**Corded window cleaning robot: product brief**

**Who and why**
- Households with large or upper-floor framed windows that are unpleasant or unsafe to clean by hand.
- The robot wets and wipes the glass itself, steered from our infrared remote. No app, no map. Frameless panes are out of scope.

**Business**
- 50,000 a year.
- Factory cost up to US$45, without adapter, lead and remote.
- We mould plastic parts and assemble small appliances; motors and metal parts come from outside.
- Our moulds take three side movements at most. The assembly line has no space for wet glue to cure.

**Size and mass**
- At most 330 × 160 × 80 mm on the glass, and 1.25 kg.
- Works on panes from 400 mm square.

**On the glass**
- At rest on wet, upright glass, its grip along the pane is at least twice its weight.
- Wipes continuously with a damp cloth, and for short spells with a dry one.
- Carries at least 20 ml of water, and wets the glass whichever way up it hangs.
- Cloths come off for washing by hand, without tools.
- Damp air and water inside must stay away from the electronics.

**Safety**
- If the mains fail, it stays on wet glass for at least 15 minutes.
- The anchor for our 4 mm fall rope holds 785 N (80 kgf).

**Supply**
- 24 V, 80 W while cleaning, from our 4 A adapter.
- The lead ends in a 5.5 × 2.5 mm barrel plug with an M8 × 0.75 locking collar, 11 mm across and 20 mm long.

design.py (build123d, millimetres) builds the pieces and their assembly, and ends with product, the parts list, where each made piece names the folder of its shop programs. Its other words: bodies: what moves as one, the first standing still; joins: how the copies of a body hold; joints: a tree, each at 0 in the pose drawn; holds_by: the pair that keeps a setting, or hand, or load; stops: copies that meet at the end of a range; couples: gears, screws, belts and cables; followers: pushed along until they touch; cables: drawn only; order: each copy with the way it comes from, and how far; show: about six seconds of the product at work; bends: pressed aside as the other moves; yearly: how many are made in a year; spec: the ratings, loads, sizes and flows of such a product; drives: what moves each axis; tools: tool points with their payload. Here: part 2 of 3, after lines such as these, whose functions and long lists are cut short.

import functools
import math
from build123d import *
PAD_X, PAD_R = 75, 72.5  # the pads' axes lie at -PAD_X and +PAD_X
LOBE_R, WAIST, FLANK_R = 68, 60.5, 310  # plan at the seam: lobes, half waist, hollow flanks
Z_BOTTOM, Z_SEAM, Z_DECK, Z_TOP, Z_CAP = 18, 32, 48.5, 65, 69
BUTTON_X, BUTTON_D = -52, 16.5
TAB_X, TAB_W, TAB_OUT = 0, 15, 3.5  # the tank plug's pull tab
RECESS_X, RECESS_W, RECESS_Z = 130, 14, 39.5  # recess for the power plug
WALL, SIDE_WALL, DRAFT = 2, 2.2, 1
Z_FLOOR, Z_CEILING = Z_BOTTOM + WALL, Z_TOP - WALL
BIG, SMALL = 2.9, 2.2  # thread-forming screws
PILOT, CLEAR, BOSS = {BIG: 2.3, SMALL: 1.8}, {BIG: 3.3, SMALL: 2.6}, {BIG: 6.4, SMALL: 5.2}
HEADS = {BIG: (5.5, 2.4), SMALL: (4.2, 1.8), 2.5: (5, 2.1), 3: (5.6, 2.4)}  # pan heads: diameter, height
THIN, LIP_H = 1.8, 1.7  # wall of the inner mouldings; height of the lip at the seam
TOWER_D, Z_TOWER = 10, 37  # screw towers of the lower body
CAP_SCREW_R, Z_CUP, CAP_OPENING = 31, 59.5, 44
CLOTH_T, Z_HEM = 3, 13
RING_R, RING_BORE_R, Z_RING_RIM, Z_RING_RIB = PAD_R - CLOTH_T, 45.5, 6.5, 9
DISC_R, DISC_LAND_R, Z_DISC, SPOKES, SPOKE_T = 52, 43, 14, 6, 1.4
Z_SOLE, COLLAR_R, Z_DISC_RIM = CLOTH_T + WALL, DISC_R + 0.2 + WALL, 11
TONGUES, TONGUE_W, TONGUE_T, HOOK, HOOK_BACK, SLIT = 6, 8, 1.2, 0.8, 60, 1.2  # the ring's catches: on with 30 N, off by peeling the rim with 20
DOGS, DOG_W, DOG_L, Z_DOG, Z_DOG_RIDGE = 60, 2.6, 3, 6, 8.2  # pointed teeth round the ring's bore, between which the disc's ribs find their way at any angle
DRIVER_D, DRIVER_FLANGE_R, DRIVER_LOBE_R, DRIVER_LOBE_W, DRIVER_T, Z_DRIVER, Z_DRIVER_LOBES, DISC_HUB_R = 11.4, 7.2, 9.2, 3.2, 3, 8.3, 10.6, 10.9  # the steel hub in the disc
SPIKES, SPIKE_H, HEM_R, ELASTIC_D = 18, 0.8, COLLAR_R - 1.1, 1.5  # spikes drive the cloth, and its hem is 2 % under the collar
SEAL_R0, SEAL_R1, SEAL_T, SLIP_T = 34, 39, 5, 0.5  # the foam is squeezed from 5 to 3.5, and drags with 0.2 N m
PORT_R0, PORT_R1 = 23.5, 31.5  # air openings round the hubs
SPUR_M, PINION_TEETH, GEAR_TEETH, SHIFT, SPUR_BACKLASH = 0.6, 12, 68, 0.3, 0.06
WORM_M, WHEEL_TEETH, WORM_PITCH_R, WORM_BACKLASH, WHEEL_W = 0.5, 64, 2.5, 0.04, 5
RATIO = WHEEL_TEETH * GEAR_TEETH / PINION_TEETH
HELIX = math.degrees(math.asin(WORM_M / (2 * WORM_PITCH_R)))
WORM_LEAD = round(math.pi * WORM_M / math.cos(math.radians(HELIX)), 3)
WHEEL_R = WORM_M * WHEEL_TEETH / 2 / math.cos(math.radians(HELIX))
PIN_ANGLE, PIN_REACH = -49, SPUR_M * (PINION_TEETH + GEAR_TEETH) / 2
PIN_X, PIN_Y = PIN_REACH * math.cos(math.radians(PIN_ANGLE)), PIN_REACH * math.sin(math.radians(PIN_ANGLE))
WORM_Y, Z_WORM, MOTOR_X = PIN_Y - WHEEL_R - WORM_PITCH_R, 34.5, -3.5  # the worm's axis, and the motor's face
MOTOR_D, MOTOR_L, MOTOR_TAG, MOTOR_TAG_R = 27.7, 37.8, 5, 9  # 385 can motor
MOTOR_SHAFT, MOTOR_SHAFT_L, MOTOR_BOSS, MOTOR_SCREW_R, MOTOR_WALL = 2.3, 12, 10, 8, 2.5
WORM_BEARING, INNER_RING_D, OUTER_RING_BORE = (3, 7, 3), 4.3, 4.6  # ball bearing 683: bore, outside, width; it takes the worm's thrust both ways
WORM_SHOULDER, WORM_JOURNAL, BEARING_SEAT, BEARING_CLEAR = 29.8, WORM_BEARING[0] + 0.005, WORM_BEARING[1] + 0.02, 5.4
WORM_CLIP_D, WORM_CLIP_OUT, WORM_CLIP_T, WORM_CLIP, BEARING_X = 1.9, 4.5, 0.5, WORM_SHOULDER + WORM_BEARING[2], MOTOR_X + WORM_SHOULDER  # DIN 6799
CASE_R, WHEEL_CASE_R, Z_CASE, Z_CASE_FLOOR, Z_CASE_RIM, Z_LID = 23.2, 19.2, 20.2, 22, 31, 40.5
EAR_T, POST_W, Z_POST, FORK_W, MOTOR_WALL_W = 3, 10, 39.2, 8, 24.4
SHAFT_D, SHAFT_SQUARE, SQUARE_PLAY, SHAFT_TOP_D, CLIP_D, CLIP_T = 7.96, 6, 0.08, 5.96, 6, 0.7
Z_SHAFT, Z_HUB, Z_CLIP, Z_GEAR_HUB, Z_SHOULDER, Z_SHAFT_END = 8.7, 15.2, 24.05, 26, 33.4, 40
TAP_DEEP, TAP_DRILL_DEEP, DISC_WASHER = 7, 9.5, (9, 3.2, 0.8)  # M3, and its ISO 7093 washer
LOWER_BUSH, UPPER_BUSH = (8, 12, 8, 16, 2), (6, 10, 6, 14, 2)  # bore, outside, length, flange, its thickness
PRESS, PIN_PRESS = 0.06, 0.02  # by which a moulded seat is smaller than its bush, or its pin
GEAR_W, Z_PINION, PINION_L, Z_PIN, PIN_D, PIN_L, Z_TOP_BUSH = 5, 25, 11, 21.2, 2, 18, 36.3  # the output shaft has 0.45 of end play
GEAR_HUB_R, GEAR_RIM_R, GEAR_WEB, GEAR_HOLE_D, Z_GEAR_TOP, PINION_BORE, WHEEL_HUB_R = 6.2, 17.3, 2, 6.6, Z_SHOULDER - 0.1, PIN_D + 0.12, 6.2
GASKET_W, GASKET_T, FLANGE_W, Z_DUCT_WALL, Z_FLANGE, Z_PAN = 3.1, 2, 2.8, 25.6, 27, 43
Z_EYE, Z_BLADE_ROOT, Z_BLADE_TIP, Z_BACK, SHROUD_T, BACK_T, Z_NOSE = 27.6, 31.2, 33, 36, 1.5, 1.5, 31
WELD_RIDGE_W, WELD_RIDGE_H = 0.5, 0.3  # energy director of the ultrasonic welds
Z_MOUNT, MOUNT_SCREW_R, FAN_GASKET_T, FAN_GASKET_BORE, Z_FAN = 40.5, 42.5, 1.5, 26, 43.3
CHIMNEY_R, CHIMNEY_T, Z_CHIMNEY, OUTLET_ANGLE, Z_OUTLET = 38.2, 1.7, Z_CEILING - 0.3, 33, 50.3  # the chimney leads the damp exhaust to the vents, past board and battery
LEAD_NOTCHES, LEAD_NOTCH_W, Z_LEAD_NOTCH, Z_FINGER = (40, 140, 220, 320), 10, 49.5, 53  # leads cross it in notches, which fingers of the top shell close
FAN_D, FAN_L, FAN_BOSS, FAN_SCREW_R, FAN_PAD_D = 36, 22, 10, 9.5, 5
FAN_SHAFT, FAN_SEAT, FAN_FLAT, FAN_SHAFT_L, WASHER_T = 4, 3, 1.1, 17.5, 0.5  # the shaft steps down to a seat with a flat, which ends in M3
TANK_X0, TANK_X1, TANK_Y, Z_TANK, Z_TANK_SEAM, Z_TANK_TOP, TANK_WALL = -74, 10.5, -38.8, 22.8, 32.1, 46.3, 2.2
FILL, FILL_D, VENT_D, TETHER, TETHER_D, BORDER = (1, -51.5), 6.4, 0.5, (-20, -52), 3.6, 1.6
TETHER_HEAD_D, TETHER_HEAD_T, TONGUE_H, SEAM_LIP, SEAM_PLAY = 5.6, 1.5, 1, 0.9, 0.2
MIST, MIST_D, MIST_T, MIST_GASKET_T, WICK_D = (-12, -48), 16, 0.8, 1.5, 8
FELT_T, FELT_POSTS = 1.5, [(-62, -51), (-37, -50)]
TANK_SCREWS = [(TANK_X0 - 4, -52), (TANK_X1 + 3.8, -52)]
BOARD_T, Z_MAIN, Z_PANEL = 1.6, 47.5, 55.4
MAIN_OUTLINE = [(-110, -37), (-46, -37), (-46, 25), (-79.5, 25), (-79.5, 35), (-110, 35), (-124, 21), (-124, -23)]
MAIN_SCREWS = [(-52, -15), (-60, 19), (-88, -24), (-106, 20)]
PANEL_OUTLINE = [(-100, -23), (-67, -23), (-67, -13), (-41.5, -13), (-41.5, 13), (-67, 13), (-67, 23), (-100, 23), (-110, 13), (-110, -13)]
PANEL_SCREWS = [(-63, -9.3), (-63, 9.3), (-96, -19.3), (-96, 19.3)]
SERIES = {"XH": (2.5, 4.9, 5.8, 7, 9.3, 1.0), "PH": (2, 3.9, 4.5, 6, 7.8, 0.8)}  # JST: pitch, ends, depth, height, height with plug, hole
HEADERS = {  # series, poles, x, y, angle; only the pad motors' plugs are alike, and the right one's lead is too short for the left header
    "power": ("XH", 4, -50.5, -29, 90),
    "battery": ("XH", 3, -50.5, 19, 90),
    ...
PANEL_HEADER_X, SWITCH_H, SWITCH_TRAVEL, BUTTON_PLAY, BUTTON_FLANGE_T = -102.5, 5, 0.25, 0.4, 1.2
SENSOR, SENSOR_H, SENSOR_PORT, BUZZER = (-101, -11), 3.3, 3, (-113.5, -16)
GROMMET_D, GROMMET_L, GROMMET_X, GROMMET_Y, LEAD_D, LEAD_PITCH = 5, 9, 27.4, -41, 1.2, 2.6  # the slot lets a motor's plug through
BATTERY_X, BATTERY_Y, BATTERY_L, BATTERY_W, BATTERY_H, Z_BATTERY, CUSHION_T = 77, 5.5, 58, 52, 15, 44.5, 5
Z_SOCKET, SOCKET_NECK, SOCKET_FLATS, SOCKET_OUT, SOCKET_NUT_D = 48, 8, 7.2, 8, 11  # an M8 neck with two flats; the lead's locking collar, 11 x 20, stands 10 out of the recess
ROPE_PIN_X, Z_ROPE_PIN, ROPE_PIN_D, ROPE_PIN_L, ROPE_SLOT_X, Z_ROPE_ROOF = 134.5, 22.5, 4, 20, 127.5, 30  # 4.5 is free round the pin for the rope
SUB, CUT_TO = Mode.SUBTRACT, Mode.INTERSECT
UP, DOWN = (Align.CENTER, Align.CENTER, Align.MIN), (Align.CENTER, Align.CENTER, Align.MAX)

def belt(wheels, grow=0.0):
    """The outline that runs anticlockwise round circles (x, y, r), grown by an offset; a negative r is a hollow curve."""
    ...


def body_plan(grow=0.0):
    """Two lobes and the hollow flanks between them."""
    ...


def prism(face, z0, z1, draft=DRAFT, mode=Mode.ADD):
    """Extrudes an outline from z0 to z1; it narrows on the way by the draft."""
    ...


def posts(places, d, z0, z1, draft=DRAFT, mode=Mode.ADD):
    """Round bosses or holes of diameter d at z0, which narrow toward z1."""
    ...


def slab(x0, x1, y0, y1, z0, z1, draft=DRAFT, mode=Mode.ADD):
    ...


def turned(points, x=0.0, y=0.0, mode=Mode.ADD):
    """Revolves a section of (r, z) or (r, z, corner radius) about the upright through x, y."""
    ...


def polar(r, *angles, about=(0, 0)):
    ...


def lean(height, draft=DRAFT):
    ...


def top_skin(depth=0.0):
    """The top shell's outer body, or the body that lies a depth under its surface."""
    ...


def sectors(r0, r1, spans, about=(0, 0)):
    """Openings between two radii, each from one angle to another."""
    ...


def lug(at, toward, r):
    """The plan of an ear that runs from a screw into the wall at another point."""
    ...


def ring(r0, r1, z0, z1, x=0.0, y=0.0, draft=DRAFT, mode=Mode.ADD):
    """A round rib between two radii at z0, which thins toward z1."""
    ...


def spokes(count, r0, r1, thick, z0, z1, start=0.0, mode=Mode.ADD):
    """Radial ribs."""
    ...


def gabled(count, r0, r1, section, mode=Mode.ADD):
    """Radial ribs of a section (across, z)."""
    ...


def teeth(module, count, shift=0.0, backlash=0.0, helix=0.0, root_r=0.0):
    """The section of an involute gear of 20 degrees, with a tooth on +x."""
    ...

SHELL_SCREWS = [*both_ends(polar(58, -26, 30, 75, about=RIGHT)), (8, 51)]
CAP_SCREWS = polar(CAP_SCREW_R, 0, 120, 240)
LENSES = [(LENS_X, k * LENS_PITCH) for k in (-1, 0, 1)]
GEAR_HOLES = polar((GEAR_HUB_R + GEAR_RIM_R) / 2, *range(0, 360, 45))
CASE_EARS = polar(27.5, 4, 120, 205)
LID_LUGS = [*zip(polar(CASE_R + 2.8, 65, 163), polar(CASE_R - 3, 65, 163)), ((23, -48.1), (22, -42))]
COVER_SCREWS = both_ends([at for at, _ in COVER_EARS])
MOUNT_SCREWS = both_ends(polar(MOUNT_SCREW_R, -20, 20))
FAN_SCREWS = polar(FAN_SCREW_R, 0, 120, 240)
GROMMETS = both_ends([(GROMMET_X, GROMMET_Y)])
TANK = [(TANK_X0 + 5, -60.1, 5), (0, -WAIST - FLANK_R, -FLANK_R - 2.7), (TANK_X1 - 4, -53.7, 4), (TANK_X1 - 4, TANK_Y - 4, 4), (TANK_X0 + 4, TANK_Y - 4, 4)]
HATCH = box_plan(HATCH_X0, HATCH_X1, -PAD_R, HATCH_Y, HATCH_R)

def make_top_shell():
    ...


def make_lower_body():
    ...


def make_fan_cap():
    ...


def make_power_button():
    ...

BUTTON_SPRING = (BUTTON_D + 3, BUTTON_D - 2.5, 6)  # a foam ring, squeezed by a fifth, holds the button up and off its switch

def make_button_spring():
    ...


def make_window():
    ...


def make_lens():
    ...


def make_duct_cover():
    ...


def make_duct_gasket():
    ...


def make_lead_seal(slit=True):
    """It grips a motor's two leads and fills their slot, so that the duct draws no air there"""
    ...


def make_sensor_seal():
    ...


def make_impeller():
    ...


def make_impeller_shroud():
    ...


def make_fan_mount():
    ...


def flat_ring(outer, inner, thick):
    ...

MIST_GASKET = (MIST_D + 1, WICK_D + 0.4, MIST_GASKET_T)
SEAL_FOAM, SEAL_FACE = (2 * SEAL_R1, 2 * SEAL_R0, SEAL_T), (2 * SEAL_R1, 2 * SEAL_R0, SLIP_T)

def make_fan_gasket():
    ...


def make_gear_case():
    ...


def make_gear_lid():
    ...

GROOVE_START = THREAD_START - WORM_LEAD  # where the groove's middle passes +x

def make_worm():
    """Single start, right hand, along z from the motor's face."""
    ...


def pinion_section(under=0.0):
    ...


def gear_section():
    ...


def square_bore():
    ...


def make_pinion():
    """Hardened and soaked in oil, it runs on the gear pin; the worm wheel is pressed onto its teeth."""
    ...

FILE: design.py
@functools.cache
def make_worm_wheel(hobbed=True):
    """The helical wheel; as moulded, its rim is plain."""
    z0, z1 = Z_WORM - WHEEL_W / 2, Z_WORM + WHEEL_W / 2
    twist = math.degrees(WHEEL_W * math.tan(math.radians(HELIX)) / WHEEL_R)
    with BuildPart() as wheel:
        if hobbed:
            section = teeth(WORM_M, WHEEL_TEETH, 0, WORM_BACKLASH, HELIX).rotate(Axis.Z, -twist / 2).moved(Location((0, 0, z0)))
            add(Solid.extrude_linear_with_rotation(section, (0, 0, z0), (0, 0, WHEEL_W), twist))
        else:
            posts([(0, 0)], 2 * (WHEEL_R + WORM_M) + 0.1, z0, z1, 0.6)
        ring(WHEEL_HUB_R, WHEEL_R - 2.4, z1, z0 + WALL, mode=SUB)
        prism(pinion_section(PRESS), z0, Z_PINION + PINION_L, 0, SUB)
        posts([(0, 0)], SPUR_M * (PINION_TEETH + 3.5), z0, z0 + 0.4, 45, SUB)
        posts([(0, 0)], PIN_D + 0.4, z0, z1, 0, SUB)
    return wheel.part


@functools.cache
def make_output_gear():
    with BuildPart() as gear:
        prism(gear_section(), Z_GEAR_HUB, Z_GEAR_HUB + GEAR_W, 0)
        posts([(0, 0)], 2 * GEAR_RIM_R, Z_GEAR_HUB + GEAR_W, Z_GEAR_HUB + GEAR_WEB, 0, SUB)
        posts([(0, 0)], 2 * GEAR_HUB_R, Z_GEAR_HUB, Z_GEAR_TOP, 0)
        posts(GEAR_HOLES, GEAR_HOLE_D, Z_GEAR_HUB, Z_SHOULDER, 0, SUB)
        prism(square_bore(), Z_GEAR_HUB, Z_SHOULDER, 0, SUB)
    return gear.part


def make_output_shaft():
    r, top, groove_top = SHAFT_D / 2, SHAFT_TOP_D / 2, Z_CLIP + CLIP_T + 0.05
    with BuildPart() as shaft:
        turned([(0, Z_SHAFT), (r - 0.4, Z_SHAFT), (r, Z_SHAFT + 0.4), (r, Z_CLIP), (CLIP_D / 2, Z_CLIP), (CLIP_D / 2, groove_top), (r, groove_top), (r, Z_SHOULDER - 0.2), (r - 0.2, Z_SHOULDER),
                (top, Z_SHOULDER), (top, Z_SHAFT_END - 0.4), (top - 0.4, Z_SHAFT_END), (0, Z_SHAFT_END)])
        with BuildSketch(mode=Mode.PRIVATE) as waste:
            Circle(SHAFT_D)
            Rectangle(SHAFT_SQUARE, SHAFT_SQUARE, mode=SUB)
        for z0, z1 in ((Z_SHAFT, Z_HUB + 0.3), (Z_GEAR_HUB, Z_SHOULDER)):  # squares for the disc and for the gear
            prism(waste.sketch, z0, z1, 0, SUB)
        turned([(0, Z_SHAFT), (1.5, Z_SHAFT), (1.5, Z_SHAFT + TAP_DEEP), (1.25, Z_SHAFT + TAP_DEEP), (1.25, Z_SHAFT + TAP_DRILL_DEEP), (0, Z_SHAFT + TAP_DRILL_DEEP + 0.75)], mode=SUB)  # M3
    return shaft.part


# ---- Pads
def driver_section():
    with BuildSketch() as star:
        Circle(DRIVER_FLANGE_R)
        for k in range(SPOKES // 2):
            SlotOverall(2 * DRIVER_LOBE_R, DRIVER_LOBE_W, rotation=360 * k / SPOKES)
    return star.sketch


@functools.cache
def make_disc_driver():
    """The screw clamps it against the shaft's shoulder, steel on steel; its lobes carry the torque into the disc, which is moulded round it."""
    with BuildPart() as driver:
        posts([(0, 0)], DRIVER_D, Z_DRIVER, Z_HUB + 0.3, 0)
        prism(driver_section(), Z_DRIVER_LOBES, Z_DRIVER_LOBES + DRIVER_T, 0)
        prism(square_bore(), Z_DRIVER, Z_HUB + 0.3, 0, SUB)
    return driver.part


@functools.cache
def make_suction_disc():
    hub, under, finger, edge = DISC_HUB_R, Z_DISC - WALL, RING_BORE_R - 0.4, CLOTH_T + 0.3
    with BuildPart() as disc:
        turned([(0, Z_DISC), (DISC_LAND_R, Z_DISC), (DISC_R - 3, Z_SOLE + 3), (DISC_R - 1.7, Z_SOLE + 3), (DISC_R - 1.6, Z_DISC_RIM), (DISC_R - 0.07, Z_DISC_RIM),
                (DISC_R, Z_SOLE), (DISC_R - 2.8, Z_SOLE), (DISC_LAND_R - 0.8, under), (0, under)])
        posts([(0, 0)], 2 * hub, under + 1, Z_HUB)
        posts([(0, 0)], 2 * hub, under + 1, Z_DRIVER + 0.7)
        with BuildPart(mode=Mode.PRIVATE) as ribs:  # they keep the cloth flat, and their pointed ends drive the ring
            gabled(SPOKES, hub - 1, finger + 1, [(0, edge), (SPOKE_T / 2, edge + 1.1), (SPOKE_T / 2 + 0.1, under + 0.5), (-SPOKE_T / 2 - 0.1, under + 0.5), (-SPOKE_T / 2, edge + 1.1)])
            turned([(0, 0), (RING_BORE_R - 6, 0), (RING_BORE_R - 6, edge), (hub, Z_DRIVER + 1), (0, Z_DRIVER + 1)], mode=SUB)
            turned([(0, edge - 1), (finger - 0.2, edge - 1), (finger, under - 2.5), (DISC_LAND_R - 0.5, under + 1), (0, under + 1)], mode=CUT_TO)
        add(ribs.part)
        for opening in sectors(hub + 3, PORT_R1, [(a + 9, a + 51) for a in range(0, 360, 360 // SPOKES)]):
            prism(opening, under, Z_DISC, 0, SUB)
        posts([(0, 0)], DRIVER_D, Z_DRIVER, Z_HUB, 0, SUB)
        prism(driver_section(), Z_DRIVER_LOBES, Z_DRIVER_LOBES + DRIVER_T, 0, SUB)
    return disc.part


RING_OUTLINE = [(RING_R, CLOTH_T), (RING_R, Z_RING_RIM), (COLLAR_R, Z_RING_RIB)]  # what the cloth is drawn over
CLOTH_INSIDE = [*RING_OUTLINE[:2], (HEM_R, Z_RING_RIM + (Z_RING_RIB - Z_RING_RIM) * (RING_R - HEM_R) / (RING_R - COLLAR_R))]


@functools.cache
def make_cloth_ring():
    bore, catch, back = DISC_R + 0.2, Z_DISC_RIM - 0.15, lean(HOOK, 90 - HOOK_BACK)
    with BuildPart() as dogs:
        gabled(DOGS, RING_BORE_R - DOG_L - 0.5, RING_BORE_R + 0.5, [(0, Z_DOG_RIDGE), (DOG_W / 2 - 0.05, Z_DOG), (DOG_W / 2, CLOTH_T), (-DOG_W / 2, CLOTH_T), (0.05 - DOG_W / 2, Z_DOG)])
        turned([(RING_BORE_R - DOG_L, CLOTH_T), (RING_BORE_R + 0.5, CLOTH_T), (RING_BORE_R + 0.5, Z_SOLE), (RING_BORE_R - 0.3, Z_DOG_RIDGE + 0.1), (RING_BORE_R - DOG_L + 0.2, Z_DOG_RIDGE + 0.1)], mode=CUT_TO)
    with BuildPart() as tongues:  # their hooks snap over the disc's rim
        turned([(bore, Z_SOLE), (bore + TONGUE_T + 0.05, Z_SOLE), (bore + TONGUE_T - 0.05, Z_HEM), (bore + 0.1, Z_HEM), (bore - HOOK, catch + back + 0.2), (bore - HOOK, catch + back), (bore, catch)])
        with BuildPart(mode=CUT_TO):
            spokes(TONGUES, bore - 2, COLLAR_R, TONGUE_W, Z_SOLE, Z_HEM)
    with BuildPart() as hoop:
        turned([(RING_BORE_R, CLOTH_T), (RING_R, CLOTH_T), (RING_R - 0.05, Z_RING_RIM), (RING_R - THIN + 0.05, Z_RING_RIM), (RING_R - THIN, Z_SOLE), (COLLAR_R, Z_SOLE), (COLLAR_R - 0.1, Z_HEM),
                (bore + 0.6, Z_HEM), (bore + 0.1, Z_HEM - 1), (bore, Z_SOLE), (RING_BORE_R + 0.04, Z_SOLE)])
        spokes(TONGUES, bore - 2, COLLAR_R + 1, TONGUE_W + 2 * SLIT + 0.2, Z_HEM, Z_SOLE, mode=SUB)
        add(tongues.part)
        for r, start in ((COLLAR_R + 4, 0), (RING_R - 5, 180 / SPIKES)):
            posts(polar(r, *[start + 360 * k / SPIKES for k in range(SPIKES)]), 1.8, CLOTH_T, CLOTH_T - SPIKE_H, 30)
        with BuildPart(mode=Mode.PRIVATE) as ribs:
            spokes(3 * SPOKES, COLLAR_R - 1, RING_R - 1, 1.2, Z_SOLE - 0.5, Z_RING_RIB + 1, 10)
            turned([(0, CLOTH_T), *RING_OUTLINE, (0, Z_RING_RIB)], mode=CUT_TO)
        add(ribs.part)
        add(dogs.part.rotate(Axis.Z, 180 / DOGS))
    return hoop.part


def make_cloth():
    """A microfibre bonnet, gathered by the elastic in its hem; air passes through its middle."""
    fall = math.atan2(Z_RING_RIB - Z_RING_RIM, RING_R - COLLAR_R)
    top = lambda r: Z_RING_RIM + (RING_R - r) * math.tan(fall) + CLOTH_T / math.cos(fall)
    hem = HEM_R + CLOTH_T
    with BuildPart() as cloth:
        turned([(0, 0), (PAD_R, 0, CLOTH_T + 0.9), (PAD_R, top(PAD_R), CLOTH_T), (hem, top(hem)), (hem, Z_HEM), (HEM_R, Z_HEM), *CLOTH_INSIDE[::-1], (0, CLOTH_T)])
    return cloth.part


def make_hem_elastic():
    """A cord loop as it sits, stretched by a third, overlocked round the cloth's hem."""
    with BuildPart() as cord:
        Torus(HEM_R + CLOTH_T + ELASTIC_D / 3, ELASTIC_D / 2)
    return cord.part


def make_seal_foam():
    return flat_ring(*SEAL_FOAM)


def make_seal_face():
    return flat_ring(*SEAL_FACE)


# ---- Tank
def make_tank_bottom():
    """The ridge on its tongue is drawn as moulded; the weld melts it."""
    tongue, middle = Z_TANK_SEAM + TONGUE_H, (SEAM_LIP + SEAM_PLAY + TANK_WALL) / 2
    with BuildPart() as tank:
        prism(belt(TANK), Z_TANK_SEAM, Z_TANK)
        prism(belt(TANK, -SEAM_LIP - SEAM_PLAY), Z_TANK_SEAM, tongue, 5)  # tongue of the welded seam
        prism(belt(TANK, WELD_RIDGE_W / 2 - middle), tongue, tongue + WELD_RIDGE_H, 30)
        prism(belt(TANK, -WELD_RIDGE_W / 2 - middle + lean(WELD_RIDGE_H, 30)), tongue + WELD_RIDGE_H, tongue, 30, SUB)
        for (x, y), inward in zip(TANK_SCREWS, (5, -5)):
            prism(lug((x, y), (x + inward, y), BOSS[SMALL] / 2), Z_TANK_SEAM, Z_TANK_SEAM - EAR_T)
        prism(belt(TANK, -TANK_WALL), tongue, Z_TANK + THIN, mode=SUB)
        posts(TANK_SCREWS, CLEAR[SMALL], Z_TANK_SEAM, Z_TANK_SEAM - EAR_T, 0, SUB)
        posts([MIST], WICK_D, Z_TANK, Z_TANK + THIN, 0, SUB)
    return tank.part


def make_tank_top():
    with BuildPart() as face:  # flush with the top shell
        prism(belt(HATCH, -0.2), Z_TANK_SEAM, Z_DECK)
        add(top_skin(), mode=CUT_TO)
        prism(belt(HATCH, -0.5 - BORDER + 0.2), Z_DECK, Z_TANK_TOP, mode=SUB)  # the plug lies inside a border
    with BuildPart() as tank:
        prism(belt(TANK), Z_TANK_SEAM, Z_TANK_TOP)
        add(face.part)
        prism(belt(TANK, -TANK_WALL), Z_TANK_SEAM, Z_TANK_TOP - THIN, mode=SUB)
        prism(belt(TANK, -SEAM_LIP), Z_TANK_SEAM, Z_TANK_SEAM + TONGUE_H, 5, SUB)
        posts(FELT_POSTS, 3, Z_TANK_TOP - 1, Z_TANK + THIN + FELT_T - 0.4, 0.7)  # hold the felt on the floor
        ring(WICK_D / 2 + 0.2, WICK_D / 2 + 1.5, Z_TANK_TOP - 1, Z_TANK_TOP - THIN - 2.5, *MIST)  # holds the wick's end
        posts([FILL], FILL_D, Z_TANK_TOP, Z_TANK_TOP - THIN, 0, SUB)
        posts([TETHER], TETHER_D, Z_TANK_TOP, Z_TANK_TOP - THIN, 0, SUB)
    return tank.part


def make_tank_plug(pierced=True):
    under = Z_TANK_TOP - THIN
    with BuildPart() as plug:
        prism(belt(HATCH, -0.7 - BORDER), Z_TANK_TOP, Z_DECK, 0)
        prism(body_plan(-0.4), Z_TANK_TOP, Z_DECK, 0, CUT_TO)
        prism(belt([(TAB_X + side * (TAB_W / 2 - 4), -WAIST - TAB_OUT + 4, 4) for side in (-1, 1)]), Z_TANK_TOP, Z_DECK, 0)
        chamfer(plug.faces().sort_by(Axis.Z)[-1].edges(), 0.4)
        r = FILL_D / 2 + 0.2  # the stopper is 0.4 larger than its hole, and has a barb
        turned([(r, Z_TANK_TOP), (r, under), (r + 0.25, under - 0.4), (r - 0.6, under - 1.8), (r - 1.7, under - 1.8), (r - 1.8, Z_TANK_TOP)], *FILL)
        if pierced:  # air comes in here as the water is used
            posts([FILL], VENT_D, Z_DECK, Z_TANK_TOP, 0, SUB)
        r, head = TETHER_D / 2 + 0.1, TETHER_HEAD_D / 2  # a stud with a thick head keeps the open plug on the tank, and holds more than the stopper
        turned([(0, Z_TANK_TOP), (r, Z_TANK_TOP), (r, under), (head, under), (head, under - TETHER_HEAD_T), (r - 0.6, under - TETHER_HEAD_T - 2), (0, under - TETHER_HEAD_T - 2)], *TETHER)
    return plug.part


FELT_EDGE = -TANK_WALL - 0.5


def make_tank_felt():
    """It lies on the tank's floor, and feeds the wick whichever way up the robot hangs."""
    with BuildPart() as felt:
        prism(belt(TANK, FELT_EDGE), 0, FELT_T, 0)
        posts([MIST], WICK_D - 0.4, 0, FELT_T, 0, SUB)
    return felt.part


def make_mist_gasket():
    return flat_ring(*MIST_GASKET)


# ---- Boards
def header_pins(series, poles, x, y, angle):
    return [polar((k - (poles - 1) / 2) * SERIES[series][0], angle, about=(x, y))[0] for k in range(poles)]


PANEL_PINS = ("PH", 8, PANEL_HEADER_X + 1, 0, -90)


def board(outline, screws, headers):
    with BuildPart() as bare:
        with BuildSketch():
            Polygon(*outline, align=None)
        extrude(amount=BOARD_T)
        fillet(bare.edges().filter_by(Axis.Z), 1)
        posts(screws, CLEAR[SMALL], 0, BOARD_T, 0, SUB)
        for header in headers:
            posts(header_pins(*header), SERIES[header[0]][5], 0, BOARD_T, 0, SUB)
    return bare.part


def make_main_board():
    return board(MAIN_OUTLINE, MAIN_SCREWS, HEADERS.values())


def make_panel_board():
    return board(PANEL_OUTLINE, PANEL_SCREWS, [PANEL_PINS])


CUSHION = (40, 30, 3)  # length, width, corner radius


def make_battery_cushion():
    with BuildPart() as cushion:
        with BuildSketch():
            RectangleRounded(*CUSHION)
        extrude(amount=CUSHION_T)
    return cushion.part


# ---- Bought parts
def make_screw(d, long):
    """Pan head with a cross recess; the thread-forming ones end in a point."""
    (head, high), point = HEADS[d], (0.8 * d, 0.1 * d) if d in PILOT else (0.12 * d, 0.38 * d)
    with BuildPart() as screw:
        turned([(0, -long), (point[1], -long), (d / 2, point[0] - long), (d / 2, 0), (head / 2, 0), (head / 2, high, 0.5 * high), (0, high)])
        for turn in (0, 90):
            prism(Face(Wire.make_rect(0.55 * head, 0.2 * d)).rotate(Axis.Z, turn), high, 0.4 * high, 5, SUB)
    return screw.part


def make_pin(d, long):
    with BuildPart() as pin:
        Cylinder(d / 2, long, align=UP)
        chamfer(pin.edges().filter_by(GeomType.CIRCLE), d / 10)
    return pin.part


def make_bush(bore, outside, long, flange, thick):
    """The flange's underside lies on z = 0."""
    with BuildPart() as bush:
        posts([(0, 0)], outside, thick, thick - long, 0)
        posts([(0, 0)], flange, 0, thick, 0)
        Cylinder(bore / 2, 3 * long, mode=SUB)
        rims = bush.edges().filter_by(GeomType.CIRCLE).group_by(Axis.Z)
        chamfer(rims[0] + rims[-1], round(bore / 20 + 0.01, 1))
    return bush.part


def make_worm_bearing():
    with BuildPart() as outer:
        add(flat_ring(WORM_BEARING[1], OUTER_RING_BORE, WORM_BEARING[2]))
        chamfer(outer.edges().filter_by(GeomType.CIRCLE).group_by(SortBy.RADIUS)[-1], 0.15)
    return outer.part


def make_worm_bearing_ring():
    return flat_ring(INNER_RING_D, WORM_BEARING[0], WORM_BEARING[2])


def make_clip(groove, outside, thick):
    """DIN 6799, open toward +x."""
    mouth = [(0, 0.43 * groove), (0.37 * groove, 0.43 * groove), (0.6 * outside, 0.6 * groove)]
    with BuildPart() as clip:
        add(flat_ring(outside, groove, thick))
        prism(Face(Wire.make_polygon([*[(x, -y) for x, y in mouth], *mouth[::-1]])), 0, thick, 0, SUB)
    return clip.part


def make_drive_motor():
    with BuildPart() as motor:
        Cylinder(MOTOR_D / 2, MOTOR_L - 5.5, align=DOWN)
        fillet(motor.faces().sort_by(Axis.Z)[-1].edges(), 0.9)
        Cylinder(MOTOR_D / 2 - 0.5, MOTOR_L, align=DOWN)  # end cap
        posts([(0, 0)], MOTOR_BOSS, 2, -MOTOR_L - MOTOR_TAG / 2, 0)  # bearing bosses
        posts([(0, 0)], MOTOR_SHAFT + 0.04, 2, -3, 0, SUB)
        posts(polar(MOTOR_SCREW_R, 0, 180), 2.5, 0, -3, 0, SUB)
        with Locations(*[(x, y, -MOTOR_L) for x, y in polar(MOTOR_TAG_R, 0, 180)]):
            Box(0.4, 2.8, MOTOR_TAG, align=DOWN)
    return motor.part


def make_drive_motor_shaft():
    with BuildPart() as shaft:
        posts([(0, 0)], MOTOR_SHAFT, -2.9, MOTOR_SHAFT_L, 0)
        chamfer(shaft.edges().group_by(Axis.Z)[-1], 0.2)
    return shaft.part


def make_fan_motor():
    """Its face lies on z = 0 and its shaft points down."""
    with BuildPart() as motor:
        turned([(0, -2), (FAN_BOSS / 2, -2), (FAN_BOSS / 2, 0), (FAN_D / 2, 0, 0.8), (FAN_D / 2, FAN_L - 5), (FAN_D / 2 - 0.4, FAN_L - 5), (FAN_D / 2 - 0.4, FAN_L, 1), (0, FAN_L)])
        posts([(0, 0)], FAN_SHAFT + 0.04, -2, FAN_L - 4, 0, SUB)
        posts(FAN_SCREWS, 2.5, 0, 4, 0, SUB)
        for vent in sectors(8, 13, [(a, a + 60) for a in range(15, 360, 90)]):
            prism(vent, FAN_L, FAN_L - 2, 0, SUB)
    return motor.part


def make_fan_motor_shaft():
    shoulder = Z_BACK + BACK_T + WASHER_T - Z_FAN
    with BuildPart() as shaft:
        posts([(0, 0)], FAN_SHAFT, FAN_L - 4.1, shoulder, 0)
        posts([(0, 0)], FAN_SEAT, shoulder, -FAN_SHAFT_L, 0)
        chamfer(shaft.edges().group_by(Axis.Z)[0], 0.3)
        slab(FAN_FLAT, 2, -2, 2, -FAN_SHAFT_L, shoulder - 0.2, 0, SUB)
    return shaft.part


def make_lock_nut():
    """ISO 10511 M3."""
    with BuildPart() as nut:
        with BuildSketch():
            RegularPolygon(2.75, 6, major_radius=False)
        extrude(amount=2.4)
        turned([(0, 0), (2.75, 0), (3.2, 0.3), (3.2, 2.1), (2.75, 2.4), (0, 2.4)], mode=CUT_TO)
        turned([(0, 2.4), (2.6, 2.4), (2.6, 4, 0.5), (0, 4)])
        posts([(0, 0)], FAN_SEAT, 0, 4, 0, SUB)
    return nut.part


def make_battery():
    """Four 14500 cells side by side in a shrink sleeve."""
    with BuildPart() as pack:
        with BuildSketch(Plane.XZ):
            SlotOverall(BATTERY_L, BATTERY_H)
            with GridLocations((BATTERY_L - BATTERY_H) / 3, BATTERY_H + 15, 3, 2):
                Circle(8.3, mode=SUB)
        extrude(amount=BATTERY_W / 2, both=True)
    return pack.part


def make_socket():
    """Barrel 5.5 x 2.5. It goes in from inside with its leads on; its neck, M8 x 0.75 with two flats, takes the nut on z = 0 and then the lead's collar."""
    r, flange = SOCKET_NECK / 2, SOCKET_NUT_D / 2
    with BuildPart() as socket:
        turned([(0, -9), (r, -9), (r, -WALL - 1.5), (flange, -WALL - 1.5), (flange, -WALL), (r, -WALL), (r, SOCKET_OUT - 0.4), (r - 0.4, SOCKET_OUT),
                (2.85, SOCKET_OUT), (2.85, SOCKET_OUT - 9.5), (1.2, SOCKET_OUT - 9.5), (1.2, SOCKET_OUT - 1.5, 0.8), (0, SOCKET_OUT - 1.5)])
        for side in (-1, 1):
            slab(-r, r, side * SOCKET_FLATS / 2, side * SOCKET_NECK, -WALL, SOCKET_OUT, 0, SUB)
        with Locations((0, 2, -9), (0, -2, -9)):
            Box(2.8, 0.4, 3.5, align=DOWN)
    return socket.part


def make_socket_nut():
    """Round, with two slots for a tubular driver."""
    with BuildPart() as nut:
        add(flat_ring(SOCKET_NUT_D, SOCKET_NECK, 2))
        slab(-SOCKET_NUT_D, SOCKET_NUT_D, -0.6, 0.6, 2, 1.3, 0, SUB)
    return nut.part


def make_sensor():
    """It hangs under z = 0, with its port pointing down."""
    with BuildPart() as sensor:
        Box(7, 7, SENSOR_H, align=DOWN)
        turned([(0.5, -SENSOR_H), (SENSOR_PORT / 2, -SENSOR_H), (SENSOR_PORT / 2, -SENSOR_H - 5), (1.2, -SENSOR_H - 5.6), (0.5, -SENSOR_H - 5.6)])
        with GridLocations(8, 2.54, 2, 3):
            Box(2, 0.5, 0.25, align=DOWN)
    return sensor.part


def make_switch_body():
    with BuildPart() as body:
        Box(6, 6, 3.5, align=UP)
        posts([(0, 0)], 3.7, 3.5, 2.7 - SWITCH_TRAVEL, 0, SUB)
        with GridLocations(7.4, 4.5, 2, 2):
            Box(1.6, 0.7, 0.3, align=UP)
    return body.part


def make_switch_plunger():
    with BuildPart() as plunger:
        posts([(0, 0)], 3.5, 2.7, SWITCH_H, 0)
        chamfer(plunger.faces().sort_by(Axis.Z)[-1].edges(), 0.15)
    return plunger.part


@functools.cache
def make_header(series, poles, angled=False):
    """A shrouded JST header that stands on z = 0; the slot in its wall takes the plug's key."""
    pitch, ends, deep, high, _, hole = SERIES[series]
    long, pins = pitch * (poles - 1) + ends, header_pins(series, poles, 0, 0, 0)
    with BuildPart() as header:
        Box(long, deep, high, align=UP)
        slab(0.7 - long / 2, long / 2 - 0.7, 0.7 - deep / 2, deep / 2 - 0.7, high, 2, 0, SUB)
        slab(-1, 1, -deep, 0, high, 2, 0, SUB)
        posts(pins, hole - 0.3, high - 1, -1.3 if angled else -3.2, 0)
        if angled:
            with Locations(*[Location((x, 0, -1), (-90, 0, 0)) for x, _ in pins]):
                Cylinder(hole / 2 - 0.17, deep / 2 + 3.2, align=UP)
    return header.part


@functools.cache
def make_plug(series, poles):
    pitch, ends, deep, high, top, hole = SERIES[series]
    long = pitch * (poles - 1) + ends
    with BuildPart() as plug:
        slab(0.7 - long / 2, long / 2 - 0.7, 0.7 - deep / 2, deep / 2 - 0.7, 2, top, 0)
        slab(0.2 - long / 2, long / 2 - 0.2, 0.7 - deep / 2, deep / 2 - 0.7, top - 0.8, top, 0)
        slab(-0.9, 0.9, 0.1 - deep / 2, 0, 2.5, top, 0)
        posts(header_pins(series, poles, 0, 0, 0), hole - 0.3, 2, high - 0.5, 0, SUB)
    return plug.part


def make_mist_disc():
    with BuildPart() as disc:
        turned([(0, 0.3), (WICK_D / 2, 0.3), (WICK_D / 2, 0), (MIST_D / 2, 0), (MIST_D / 2, MIST_T), (0, MIST_T)])
    return disc.part


Z_MIST = (Z_FLOOR + Z_TANK - MIST_T) / 2


def make_wick():
    with BuildPart() as wick:
        Cylinder(WICK_D / 2, Z_TANK_TOP - THIN - Z_MIST - MIST_T + 0.5, align=UP)  # 0.5 longer than its room, so it presses on the disc
    return wick.part


# ---- Places of the copies
HERE = Location()
DRIVES = [Location((-PAD_X, 0, 0), (0, 0, 180)), Location((PAD_X, 0, 0))]  # 1 lies under the button
PADS = [drive * Rot(0, 0, PIN_ANGLE) for drive in DRIVES]  # a tooth of the gear points at the pinion
WHEEL_TURN = PIN_ANGLE + 180 + 180 / PINION_TEETH
TOOTH_OFF = (WHEEL_TURN + 90 + 180 / WHEEL_TEETH) % (360 / WHEEL_TEETH) - 180 / WHEEL_TEETH
WORM_TURN = -360 * (PIN_X - MOTOR_X + WHEEL_R * math.radians(TOOTH_OFF) - GROOVE_START) / WORM_LEAD % 360
MOTORS = [drive * Plane((MOTOR_X, WORM_Y, Z_WORM), (0, 1, 0), (1, 0, 0)).location for drive in DRIVES]
SOCKET = Plane((RECESS_X - lean(Z_SOCKET - RECESS_Z), 0, Z_SOCKET), (0, 0, 1), (1, 0, 0)).location * Rot(0, DRAFT, 0)  # square on the recess's drafted wall
HEADER_AT = {name: Location((x, y, Z_MAIN + BOARD_T), (0, 0, angle)) for name, (_, _, x, y, angle) in HEADERS.items()}
PANEL_HEADER_AT = Plane((PANEL_HEADER_X, 0, Z_PANEL + BOARD_T + SERIES["PH"][2] / 2), (0, 1, 0), (-1, 0, 0)).location
SWITCH_AT = Location((BUTTON_X, 0, Z_PANEL + BOARD_T))


def at(places, z, flipped=False):
    return [Location((x, y, z), (180 * flipped, 0, 0)) for x, y in places]


def in_drives(places):
    return [drive * place for drive in DRIVES for place in places]


if __name__ == "__main__":
    big_screw, long_screw, short_screw = make_screw(BIG, 9.5), make_screw(SMALL, 9.5), make_screw(SMALL, 6.5)
    motor_screw, fan_screw, disc_screw = make_screw(2.5, 5), make_screw(2.5, 6), make_screw(3, 6)
    motor, motor_shaft, shaft, clip, cloth = make_drive_motor(), make_drive_motor_shaft(), make_output_shaft(), make_clip(CLIP_D, 2 * CLIP_D, CLIP_T), make_cloth()
    lens, lead_seal, mist_gasket, washer = make_lens(), make_lead_seal(), make_mist_gasket(), flat_ring(7, 3.2, WASHER_T)
    assembly = Compound(children=[
        HERE * make_lower_body(),  # Lower body-1
        HERE * make_top_shell(),  # Top shell-1
        HERE * make_fan_cap(),  # Fan cap-1
        Pos(BUTTON_X, 0, 0) * make_power_button(),  # Power button-1

        Pos(BUTTON_X, 0, (Z_PANEL + BOARD_T + Z_CEILING - BUTTON_FLANGE_T - BUTTON_SPRING[2]) / 2) * make_button_spring(),  # Button spring-1
        HERE * make_window(),  # Window-1
        *[place * lens for place in at(LENSES, 0)],  # Lens
        *[place * big_screw for place in at(SHELL_SCREWS, Z_TOWER - WALL, True)],  # Shell screw
        *[place * short_screw for place in at(CAP_SCREWS, Z_CUP - WALL, True)],  # Cap screw
        Location((ROPE_PIN_X, ROPE_PIN_L / 2, Z_ROPE_PIN), (90, 0, 0)) * make_pin(ROPE_PIN_D, ROPE_PIN_L),  # Rope pin-1
        *[drive * make_gear_case() for drive in DRIVES],  # Gear case
        *[drive * make_gear_lid() for drive in DRIVES],  # Gear lid
        *[place * motor for place in MOTORS],  # Drive motor
        *[place * motor_shaft for place in MOTORS],  # Drive motor shaft
        *[place * Pos(x, y, MOTOR_WALL) * motor_screw for place in MOTORS for x, y in polar(MOTOR_SCREW_R, 0, 180)],  # Motor screw
        *[place * Rot(0, 0, WORM_TURN) * make_worm() for place in MOTORS],  # Worm
        *[place * Pos(0, 0, WORM_SHOULDER) * make_worm_bearing() for place in MOTORS],  # Worm bearing
        *[place * Pos(0, 0, WORM_SHOULDER) * make_worm_bearing_ring() for place in MOTORS],  # Worm bearing ring
        *[place * Pos(0, 0, WORM_CLIP + 0.02) * make_clip(WORM_CLIP_D, WORM_CLIP_OUT, WORM_CLIP_T) for place in MOTORS],  # Worm clip
        *[drive * Location((PIN_X, PIN_Y, 0), (0, 0, WHEEL_TURN)) * make_pinion() for drive in DRIVES],  # Pinion
        *[drive * Location((PIN_X, PIN_Y, 0), (0, 0, WHEEL_TURN)) * make_worm_wheel() for drive in DRIVES],  # Worm wheel
        *[drive * Pos(PIN_X, PIN_Y, Z_PIN) * make_pin(PIN_D, PIN_L) for drive in DRIVES],  # Gear pin
        *[pad * make_output_gear() for pad in PADS],  # Output gear
        *[pad * shaft for pad in PADS],  # Output shaft
        *[pad * Pos(0, 0, Z_CLIP + 0.02) * clip for pad in PADS],  # Shaft clip
        *[pad * Pos(0, 0, Z_SHOULDER) * flat_ring(12, 6, 0.5) for pad in PADS],  # Thrust washer
        *[drive * Pos(0, 0, Z_CASE_FLOOR) * make_bush(*LOWER_BUSH) for drive in DRIVES],  # Lower bush
        *[drive * Location((0, 0, Z_TOP_BUSH), (180, 0, 0)) * make_bush(*UPPER_BUSH) for drive in DRIVES],  # Upper bush
        *[place * long_screw for place in in_drives(at([place for place, _ in LID_LUGS], Z_CASE_RIM + EAR_T))],  # Lid screw
        *[place * big_screw for place in in_drives(at(CASE_EARS, Z_CASE_RIM))],  # Case screw
        *[drive * Pos(0, 0, Z_DISC + SLIP_T) * make_seal_foam() for drive in DRIVES],  # Seal foam
        *[drive * Pos(0, 0, Z_DISC) * make_seal_face() for drive in DRIVES],  # Seal face
        *[pad * make_suction_disc() for pad in PADS],  # Suction disc
        *[pad * make_disc_driver() for pad in PADS],  # Disc driver
        *[pad * Pos(0, 0, Z_DRIVER - DISC_WASHER[2]) * flat_ring(*DISC_WASHER) for pad in PADS],  # Disc washer
        *[pad * Location((0, 0, Z_DRIVER - DISC_WASHER[2]), (180, 0, 0)) * disc_screw for pad in PADS],  # Disc screw
        *[pad * make_cloth_ring() for pad in PADS],  # Cloth ring
        *[pad * cloth for pad in PADS],  # Cloth
        *[pad * Pos(0, 0, Z_HEM - ELASTIC_D / 2) * make_hem_elastic() for pad in PADS],  # Hem elastic
        HERE * make_duct_cover(),  # Duct cover-1
        Pos(0, 0, Z_FLANGE - GASKET_T) * make_duct_gasket(),  # Duct gasket-1
        *[place * big_screw for place in at(COVER_SCREWS, Z_FLANGE + EAR_T)],  # Cover screw
        *[place * lead_seal for place in at(GROMMETS, Z_PAN)],  # Lead seal
        Pos(*SENSOR, Z_PAN) * make_sensor_seal(),  # Sensor seal-1
        HERE * make_fan_mount(),  # Fan mount-1
        Pos(0, 0, (Z_MOUNT + THIN + Z_FAN - FAN_GASKET_T) / 2) * make_fan_gasket(),  # Fan gasket-1
        Pos(0, 0, Z_FAN) * make_fan_motor(),  # Fan motor-1
        Pos(0, 0, Z_FAN) * make_fan_motor_shaft(),  # Fan motor shaft-1
        HERE * make_impeller(),  # Impeller-1
        HERE * make_impeller_shroud(),  # Impeller shroud-1
        *[Pos(0, 0, z) * washer for z in (Z_BACK + BACK_T, Z_NOSE - WASHER_T)],  # Impeller washer
        Location((0, 0, Z_NOSE - WASHER_T), (180, 0, 0)) * make_lock_nut(),  # Impeller nut-1
        *[place * fan_screw for place in at(FAN_SCREWS, Z_MOUNT, True)],  # Fan screw
        *[place * big_screw for place in at(MOUNT_SCREWS, Z_PAN + EAR_T)],  # Mount screw
        HERE * make_tank_bottom(),  # Tank bottom-1
        HERE * make_tank_top(),  # Tank top-1
        Pos(0, 0, Z_TANK + THIN) * make_tank_felt(),  # Tank felt-1
        HERE * make_tank_plug(),  # Tank plug-1
        *[place * long_screw for place in at(TANK_SCREWS, Z_TANK_SEAM)],  # Tank screw
        Pos(*MIST, Z_MIST) * make_mist_disc(),  # Mist disc-1
        *[Pos(*MIST, z) * mist_gasket for z in (Z_MIST - MIST_GASKET_T, Z_MIST + MIST_T)],  # Mist gasket
        Pos(*MIST, Z_MIST + MIST_T) * make_wick(),  # Wick-1
        Pos(BATTERY_X, BATTERY_Y, Z_BATTERY + BATTERY_H / 2) * make_battery(),  # Battery-1
        Pos(BATTERY_X, BATTERY_Y, Z_CEILING - CUSHION_T) * make_battery_cushion(),  # Battery cushion-1
        SOCKET * make_socket(),  # Power socket-1
        SOCKET * make_socket_nut(),  # Socket nut-1
        Pos(0, 0, Z_MAIN) * make_main_board(),  # Main board-1
        *[place * short_screw for place in at(MAIN_SCREWS, Z_MAIN + BOARD_T)],  # Board screw
        Pos(*SENSOR, Z_MAIN) * make_sensor(),  # Pressure sensor-1
        HEADER_AT["power"] * make_header("XH", 4),  # Power header-1
        HEADER_AT["power"] * make_plug("XH", 4),  # Power plug-1
        HEADER_AT["fan"] * make_header("XH", 5),  # Fan header-1
        HEADER_AT["fan"] * make_plug("XH", 5),  # Fan plug-1
        HEADER_AT["battery"] * make_header("XH", 3),  # Battery header-1
        HEADER_AT["battery"] * make_plug("XH", 3),  # Battery plug-1
        HEADER_AT["mist"] * make_header("XH", 2),  # Mist header-1
        HEADER_AT["mist"] * make_plug("XH", 2),  # Mist plug-1
        *[HEADER_AT[name] * make_header("PH", 2) for name in ("left", "right")],  # Load header
        *[HEADER_AT[name] * make_plug("PH", 2) for name in ("left", "right")],  # Load plug
        HEADER_AT["panel"] * make_header("PH", 8),  # Ribbon header-1
        *[place * make_plug("PH", 8) for place in (HEADER_AT["panel"], PANEL_HEADER_AT)],  # Ribbon plug
        Pos(0, 0, Z_PANEL) * make_panel_board(),  # Panel board-1
        PANEL_HEADER_AT * make_header("PH", 8, True),  # Panel header-1
        *[place * short_screw for place in at(PANEL_SCREWS, Z_PANEL, True)],  # Panel screw
        SWITCH_AT * make_switch_body(),  # Switch body-1
        SWITCH_AT * make_switch_plunger(),  # Switch plunger-1
    ])


# ---- Leads
def leads(colours, d, starts, way, header):
    """Wires side by side: each begins with its own points, then all follow one way and come down into their plug."""
    series, _, x, y, angle = HEADERS[header]
    pitch, top = SERIES[series][0], Z_MAIN + BOARD_T + SERIES[series][4]
    line = [Vector(starts[0][-1][0]), *map(Vector, way), Vector(x, y, top)]
    wires = []
    for k, (colour, start) in enumerate(zip(colours, starts)):
        off, points = k - (len(colours) - 1) / 2, list(start)
        for before, here, after in zip(line, line[1:], line[2:]):
            heading = ((here - before).normalized() + (after - here).normalized()).normalized()
            if last := after is line[-1]:
                heading = Vector(x - here.X, y - here.Y, 0).normalized()
            across = Vector(-heading.Y, heading.X, 0).normalized()
            points.append((here + across * off * (pitch if last else d + 0.1), heading))
        points.append((line[-1] + across * off * pitch, (0, 0, -1)))
        wires.append({"d": d, "finish": f"{colour} plastic", "through": [["chassis", [round(v, 2) for v in Vector(p)], [round(v, 3) for v in Vector(to)]] for p, to in points]})
    return wires


def motor_starts(side):
    """From a drive motor's two tags up through its seal; side is 1 at the +x end."""
    tag_x = PAD_X + MOTOR_X - MOTOR_L - MOTOR_TAG
    points = lambda k: [((tag_x, WORM_Y + k * MOTOR_TAG_R, Z_WORM), (-0.3, -k, 0)), ((GROMMET_X, GROMMET_Y + LEAD_PITCH / 2 * k, Z_PAN - 3.5), (0, 0, 1)), ((GROMMET_X, GROMMET_Y + LEAD_PITCH / 2 * k, Z_PAN + 1.5), (0, 0, 1))]
    return [[((side * p[0], side * p[1], p[2]), (side * to[0], side * to[1], to[2])) for p, to in points(k)] for k in (1, -1)]


def abreast(point, heading, count, pitch):
    across = Vector(-heading[1], heading[0], 0).normalized()
    return [[(Vector(point) + across * pitch * (k - (count - 1) / 2), heading)] for k in range(count)]


SOCKET_TAGS = [[((RECESS_X - 12.6, y, Z_SOCKET + z), (-1, 0, 0))] for y, z in ((2, 0.6), (2, -1), (-2, 0.6), (-2, -1))]
RED_BLACK = ["red", "black"]
# The socket's lead and the ribbon each have a loop, and reach the top shell while it lies upside down beside the chassis
SOCKET_LOOP = [(112, -8, 48), (113, -22, 48), (110, -38, 47), (100, -50, 46.5), (90, -53, 46.5), (84, -46.5, 46.5), (90, -40, 46.5), (97, -39, 47), (102.5, -33, 48), (97, -27, 50)]
RIBBON_LOOP = [(-119, -6, 57.5), (-118.5, -20, 55), (-117.5, -31, 53), (-117, -38.5, 47), (-116, -40, 35), (-113.5, -42, 24.5), (-105, -47, 22), (-97.5, -48.5, 24.5), (-95, -47.8, 35), (-95.3, -46.5, 47), (-97, -44.5, 54)]
notch = lambda k, z: (*polar(CHIMNEY_R - CHIMNEY_T / 2, LEAD_NOTCHES[k])[0], z)
CABLES = [
    *leads(["red", "red", "black", "black"], 1.3, SOCKET_TAGS, [*SOCKET_LOOP, (75, -26, 52), (42, -26, 52), notch(3, 51.2), (15, -23.5, 52), (0, -24, 52.5), (-15, -23.5, 52), notch(2, 51.2), (-37, -27.5, 53), (-41.5, -28.7, 58), (-46.3, -29, 61.5)], "power"),
    *leads(["red", "white", "black"], 1.3, abreast((BATTERY_X - BATTERY_L / 2, 22, Z_BATTERY + BATTERY_H / 2), (-1, 0, 0), 3, 1.5), [(39, 24, 51.5), notch(0, 51.2), (15, 23.5, 51.5), (0, 24, 52), (-15, 23.5, 50.8), notch(1, 50.4), (-37, 22.5, 51), (-41.5, 19.6, 56.5), (-46.3, 19, 61.5)], "battery"),
    *leads(["red", "black", "black", "blue", "yellow"], 1.3, abreast((*polar(FAN_D / 2, LEAD_NOTCHES[1])[0], Z_FAN + FAN_L - 9), (*polar(1, LEAD_NOTCHES[1])[0], 0), 5, 1.4), [(-21.5, 18, 53.3), notch(1, 52.1), (-38, 29.5, 53.5), (-52, 33, 56), (-72, 41, 56.5), (-84, 42, 57.5), (-88.5, 34.7, 61.5)], "fan"),
    *leads(RED_BLACK, LEAD_D, motor_starts(-1), [(-32.5, 39.5, 52.6), (-45, 41, 53), (-70, 47, 53), (-93, 47, 54), (-100.5, 41.5, 57), (-101, 34.7, 61)], "left"),
    *leads(RED_BLACK, LEAD_D, motor_starts(1), [*[(x, y, Z_DECK - 1.3) for x, y in polar(CHIMNEY_R + 2, *range(300, 230, -12))], (-36, -35, 50), (-49, -43.5, 53.5), (-59.5, -43.5, 57), (-61, -37.7, 61)], "right"),
    *leads(RED_BLACK, 0.7, abreast((MIST[0] - MIST_D / 2, MIST[1], Z_MIST + MIST_T / 2), (-1, 0, 0), 2, 1), [(-26, -45.5, Z_MIST + MIST_T / 2), (-29, -39, Z_MIST + MIST_T / 2), (-29.5, -34.5, 25), (-30, -34.5, 42), (-35, -39, 48), (-50, -48, 49), (-66, -48, 53), (-70.2, -43, 57), (-70.5, -37.5, 61.5)], "mist"),
    *leads(["white"] * 8, 0.9, abreast((PANEL_HEADER_X - SERIES["PH"][4], 0, Z_PANEL + BOARD_T + SERIES["PH"][2] / 2), (-1, 0, 0), 8, 2), [*RIBBON_LOOP, (-98, -41, 58), (-98, -37, 60)], "panel"),
]


# ---- Product
def copies(name, count, first=1):
    return [f"{name}-{k}" for k in range(first, first + count)]


def put(names, way=(0, 0, 1), travel=40):
    return {"put": [names] if isinstance(names, str) else names, "from": list(way), "travel": travel}


def made(name, material, finish):
    return {name: {"folder": name.lower().replace(" ", "_"), "material": material, "finish": finish}}


def bought(name, sold_as, material, finish, grams, **more):
    return {name: {"bought": sold_as, "material": material, "finish": finish, "grams": grams, **more}}


def tapped(d, pitch, places, deep):
    return [{"male": False, "d": d, "pitch": pitch, "from": [x, y, 0], "to": [x, y, deep]} for x, y in places]


BELOW, SIDES = (0, 0, -1), {1: ("left", -1), 2: ("right", 1)}
DRIVE_MOTOR, FAN_MOTOR = "small brushed DC motor 385, 24 V, 9000 rpm", "brushless DC motor 3622 with built-in driver, potted by the maker, 12 to 24 V, 55 W, 30000 rpm"
SWITCH, BRONZE = "tactile switch 6 x 6 x 5, surface mount, 1.6 N", "sintered bronze SINT-A50, oil-soaked"
# N m rated and at the bridge's 0.7 A; speed under load; the worm passes 0.54 (lead angle 5.7, friction 0.08) and the spur pair 0.95 of that
MOTOR_RATED, MOTOR_LIMIT, MOTOR_RPM, EFFICIENCY = 0.008, 0.0155, 7500, 0.51
PAD_RATED, PAD_PEAK = (round(torque * RATIO * EFFICIENCY, 2) for torque in (MOTOR_RATED, MOTOR_LIMIT))
# The impeller's rim runs at 100 m/s: 6060 Pa without loss, 3900 with it, for 43 W at the shaft. Its driver draws 2.4 A at most, and gives the peak only while it runs up
FAN_RPM, FAN_TORQUE = 30000, 0.014
BUTTON_STROKE = round(BUTTON_PLAY + SWITCH_TRAVEL, 2)


def drive_steps(k):
    out = (SIDES[k][1], 0, 0)
    back = (-out[0], 0, 0)
    return {"group": f"drive {k}", "steps": [
        {"put": [f"Gear case-{k}"]},
        put(f"Lower bush-{k}"),
        put(f"Gear pin-{k}"),
        {"group": f"motor {k}", "steps": [{"put": [f"Drive motor-{k}", f"Drive motor shaft-{k}"]}, put(f"Worm-{k}", out, 20),
                                         put([f"Worm bearing-{k}", f"Worm bearing ring-{k}"], out, 20), put(f"Worm clip-{k}", (0, back[0], 0), 10)]},
        put(f"@motor {k}", back),
        put(copies("Motor screw", 2, 2 * k - 1), out, 50),
        {"group": f"shaft {k}", "steps": [{"put": [f"Output shaft-{k}"]}, put(f"Shaft clip-{k}", (*polar(-out[0], PIN_ANGLE)[0], 0), 15), put(f"Output gear-{k}"), put(f"Thrust washer-{k}")]},
        put(f"@shaft {k}"),
        {"group": f"wheel {k}", "steps": [{"put": [f"Pinion-{k}"]}, put(f"Worm wheel-{k}")]},
        {"put": [f"@wheel {k}"], "path": [[0, 0, WHEEL_W - 1], [0, 0, 30]], "lead": round(2 * math.pi * WHEEL_R / math.tan(math.radians(HELIX))), "at": [out[0] * (PAD_X + PIN_X), out[0] * PIN_Y, Z_WORM]},  # its teeth slide down the worm's thread
        {"group": f"lid {k}", "steps": [{"put": [f"Gear lid-{k}"]}, put(f"Upper bush-{k}", BELOW)]},
        put(f"@lid {k}"),
        put(copies("Lid screw", 3, 3 * k - 2)),
    ]}


def pad_steps(k):
    return [
        {"group": f"seal {k}", "steps": [{"put": [f"Seal foam-{k}"]}, put(f"Seal face-{k}", BELOW)]},
        put(f"@seal {k}", BELOW),
        {"group": f"disc {k}", "steps": [{"put": [f"Disc driver-{k}"]}, put(f"Suction disc-{k}")]},  # in the mould
        put(f"@disc {k}", BELOW),
        put(f"Disc washer-{k}", BELOW),
        put(f"Disc screw-{k}", BELOW),
        {"group": f"pad {k}", "steps": [
            {"put": [f"Cloth ring-{k}"]},
            {"group": f"cloth {k}", "steps": [{"put": [f"Cloth-{k}"]}, put(f"Hem elastic-{k}")]},
            put(f"@cloth {k}", BELOW)]},
        put(f"@pad {k}", BELOW),
    ]


CHASSIS_LEADS, TOP_LEADS = ["Fan {}-1", "Battery {}-1", "Mist {}-1", *copies("Load {}", 2)], ["Power {}-1", "Ribbon {}-1"]
MAIN_HEADERS, MAIN_PLUGS = ([name.format(part) for name in CHASSIS_LEADS + TOP_LEADS] for part in ("header", "plug"))

product = {
    "name": "Twin-pad window cleaning robot",
    "yearly": 50000,
    "pieces": {
        **made("Lower body", "PC-ABS", "black plastic"),
        **made("Top shell", "ABS", "black plastic"),
        **made("Fan cap", "ABS", "black plastic"),
        **made("Power button", "PC", "#dfe9ff plastic"),
        **made("Button spring", "foam", "dark grey foam"),
        **made("Window", "PC", "#0c0508 plastic"),
        **made("Lens", "PC", "white plastic"),
        **made("Duct cover", "ABS", "black plastic"),
        **made("Duct gasket", "foam", "dark grey foam"),
        **made("Lead seal", "silicone", "black rubber"),
        **made("Sensor seal", "silicone", "black rubber"),
        **made("Impeller", "PA6-GF30", "grey plastic"),
        **made("Impeller shroud", "PA6-GF30", "grey plastic"),
        **made("Fan mount", "PA6-GF30", "black plastic"),
        **made("Fan gasket", "foam", "dark grey foam"),  # EPDM sponge
        **made("Gear case", "PA6-GF30", "dark grey plastic"),
        **made("Gear lid", "PA6-GF30", "dark grey plastic"),
        **made("Worm", "brass C360", "brass"),
        **made("Worm wheel", "acetal (POM)", "white plastic"),
        **made("Pinion", "sintered steel", "steel"),
        **made("Output gear", "sintered steel", "steel"),
        **made("Output shaft", "stainless steel 303", "stainless steel"),
        **made("Suction disc", "ABS", "black plastic"),
        **made("Disc driver", "sintered stainless steel", "stainless steel"),
        **made("Seal foam", "foam", "dark grey foam"),
        **made("Seal face", "PET", "white plastic"),  # a PTFE-coated film
        **made("Cloth ring", "PP", "black plastic"),
        **made("Cloth", "fabric", "#d2cbca fabric"),
        **made("Tank bottom", "ABS", "#26221f plastic"),
        **made("Tank top", "ABS", "#26221f plastic"),
        **made("Tank plug", "silicone", "#1c1c22 rubber"),
        **made("Tank felt", "felt", "white felt"),  # polyester
        **made("Mist gasket", "foam", "white foam"),  # closed-cell silicone sponge
        **made("Battery cushion", "foam", "dark grey foam"),
        **made("Main board", "FR4", "green"),
        **made("Panel board", "FR4", "green"),
        **{name: {"bought": "TAPPING 2.9x9.5"} for name in ("Shell screw", "Case screw", "Cover screw", "Mount screw")},
        **{name: {"bought": "TAPPING 2.2x9.5"} for name in ("Lid screw", "Tank screw")},
        **{name: {"bought": "TAPPING 2.2x6.5"} for name in ("Cap screw", "Board screw", "Panel screw")},
        "Motor screw": {"bought": "ISO7045 M2.5x5"},
        "Fan screw": {"bought": "ISO7045 M2.5x6"},
        "Disc screw": {"bought": "ISO7045 M3x6", "finish": "stainless steel"},
        **bought("Disc washer", "large washer ISO7093 M3, 9 x 0.8, stainless steel A2", "stainless steel", "stainless steel", 0.35),
        **bought("Gear pin", "hardened dowel pin 2 m6 x 18, steel, ISO 8734", "hardened steel, 58 HRC", "steel", 0.44),
        "Impeller washer": {"bought": "ISO7089 M3", "finish": "stainless steel"},
        "Impeller nut": {"bought": "ISO10511 M3", "finish": "stainless steel"},
        **bought("Rope pin", "hardened dowel pin 4 m6 x 20, stainless steel C1, ISO 8734", "hardened stainless steel 420, 50 HRC", "stainless steel", 1.97),
        "Shaft clip": {"bought": "DIN6799 6"},
        **bought("Thrust washer", "shim ring 6 x 12 x 0.5, steel, DIN 988", "steel", "steel", 0.33),
        **bought("Lower bush", "flanged sintered bush 8 x 12 x 8, flange 16 x 2", BRONZE, "bronze, brass-coloured", 4.48),
        **bought("Upper bush", "flanged sintered bush 6 x 10 x 6, flange 14 x 2", BRONZE, "bronze, brass-coloured", 2.99),
        **{name: {"bought": "BEARING 683"} for name in ("Worm bearing", "Worm bearing ring")},
        "Worm clip": {"bought": "DIN6799 1.9"},
        **bought("Hem elastic", "round elastic cord 1.5 mm, 270 long, sewn to a loop", "rubber", "#d2cbca fabric", 0.5),
        **bought("Drive motor", DRIVE_MOTOR, "steel", "zinc steel", 75.2, threads=tapped(2.5, 0.45, polar(MOTOR_SCREW_R, 0, 180), -3)),
        **bought("Drive motor shaft", DRIVE_MOTOR, "steel", "steel", 0.48),
        **bought("Fan motor", FAN_MOTOR, "steel", "zinc steel", 100, threads=tapped(2.5, 0.45, FAN_SCREWS, 4)),
        **bought("Fan motor shaft", FAN_MOTOR, "steel", "steel", 2.9, threads=[{"male": True, "d": FAN_SEAT, "pitch": 0.5, "from": [0, 0, -FAN_SHAFT_L], "to": [0, 0, Z_NOSE + 0.5 - Z_FAN]}]),
        **bought("Battery", "lithium-ion battery pack 4S 14500, 14.8 V, 800 mAh, 3 A, with protection board and thermistor", "lithium-ion cells", "#1657c8 plastic", 82),
        **bought("Power socket", "DC barrel socket, panel 5.5 x 2.5, rear-mounted, with locking thread M8, 24 V 5 A", "brass, nickel-plated", "black nickel", 3.5, threads=[{"male": True, "d": 8, "pitch": 0.75, "from": [0, 0, SOCKET_OUT], "to": [0, 0, -WALL]}]),
        **bought("Socket nut", "slotted round panel nut M8x0.75, 11 across, 2 thick, brass", "brass", "black nickel", 0.6, threads=tapped(8, 0.75, [(0, 0)], 2)),
        **bought("Mist disc", "piezo mesh atomiser disc 16 mm, 110 kHz, 1.5 W", "stainless steel", "stainless steel", 0.7),
        **bought("Wick", "polyester felt wick 8 mm", "felt", "white felt", 0.3),
        **bought("Pressure sensor", "pressure sensor XGZP6859D, -10 to 0 kPa, 3.3 V", "pps", "black plastic", 0.4),
        **bought("Switch body", SWITCH, "pa6", "black plastic", 0.25),
        **bought("Switch plunger", SWITCH, "pom", "grey plastic", 0.034),
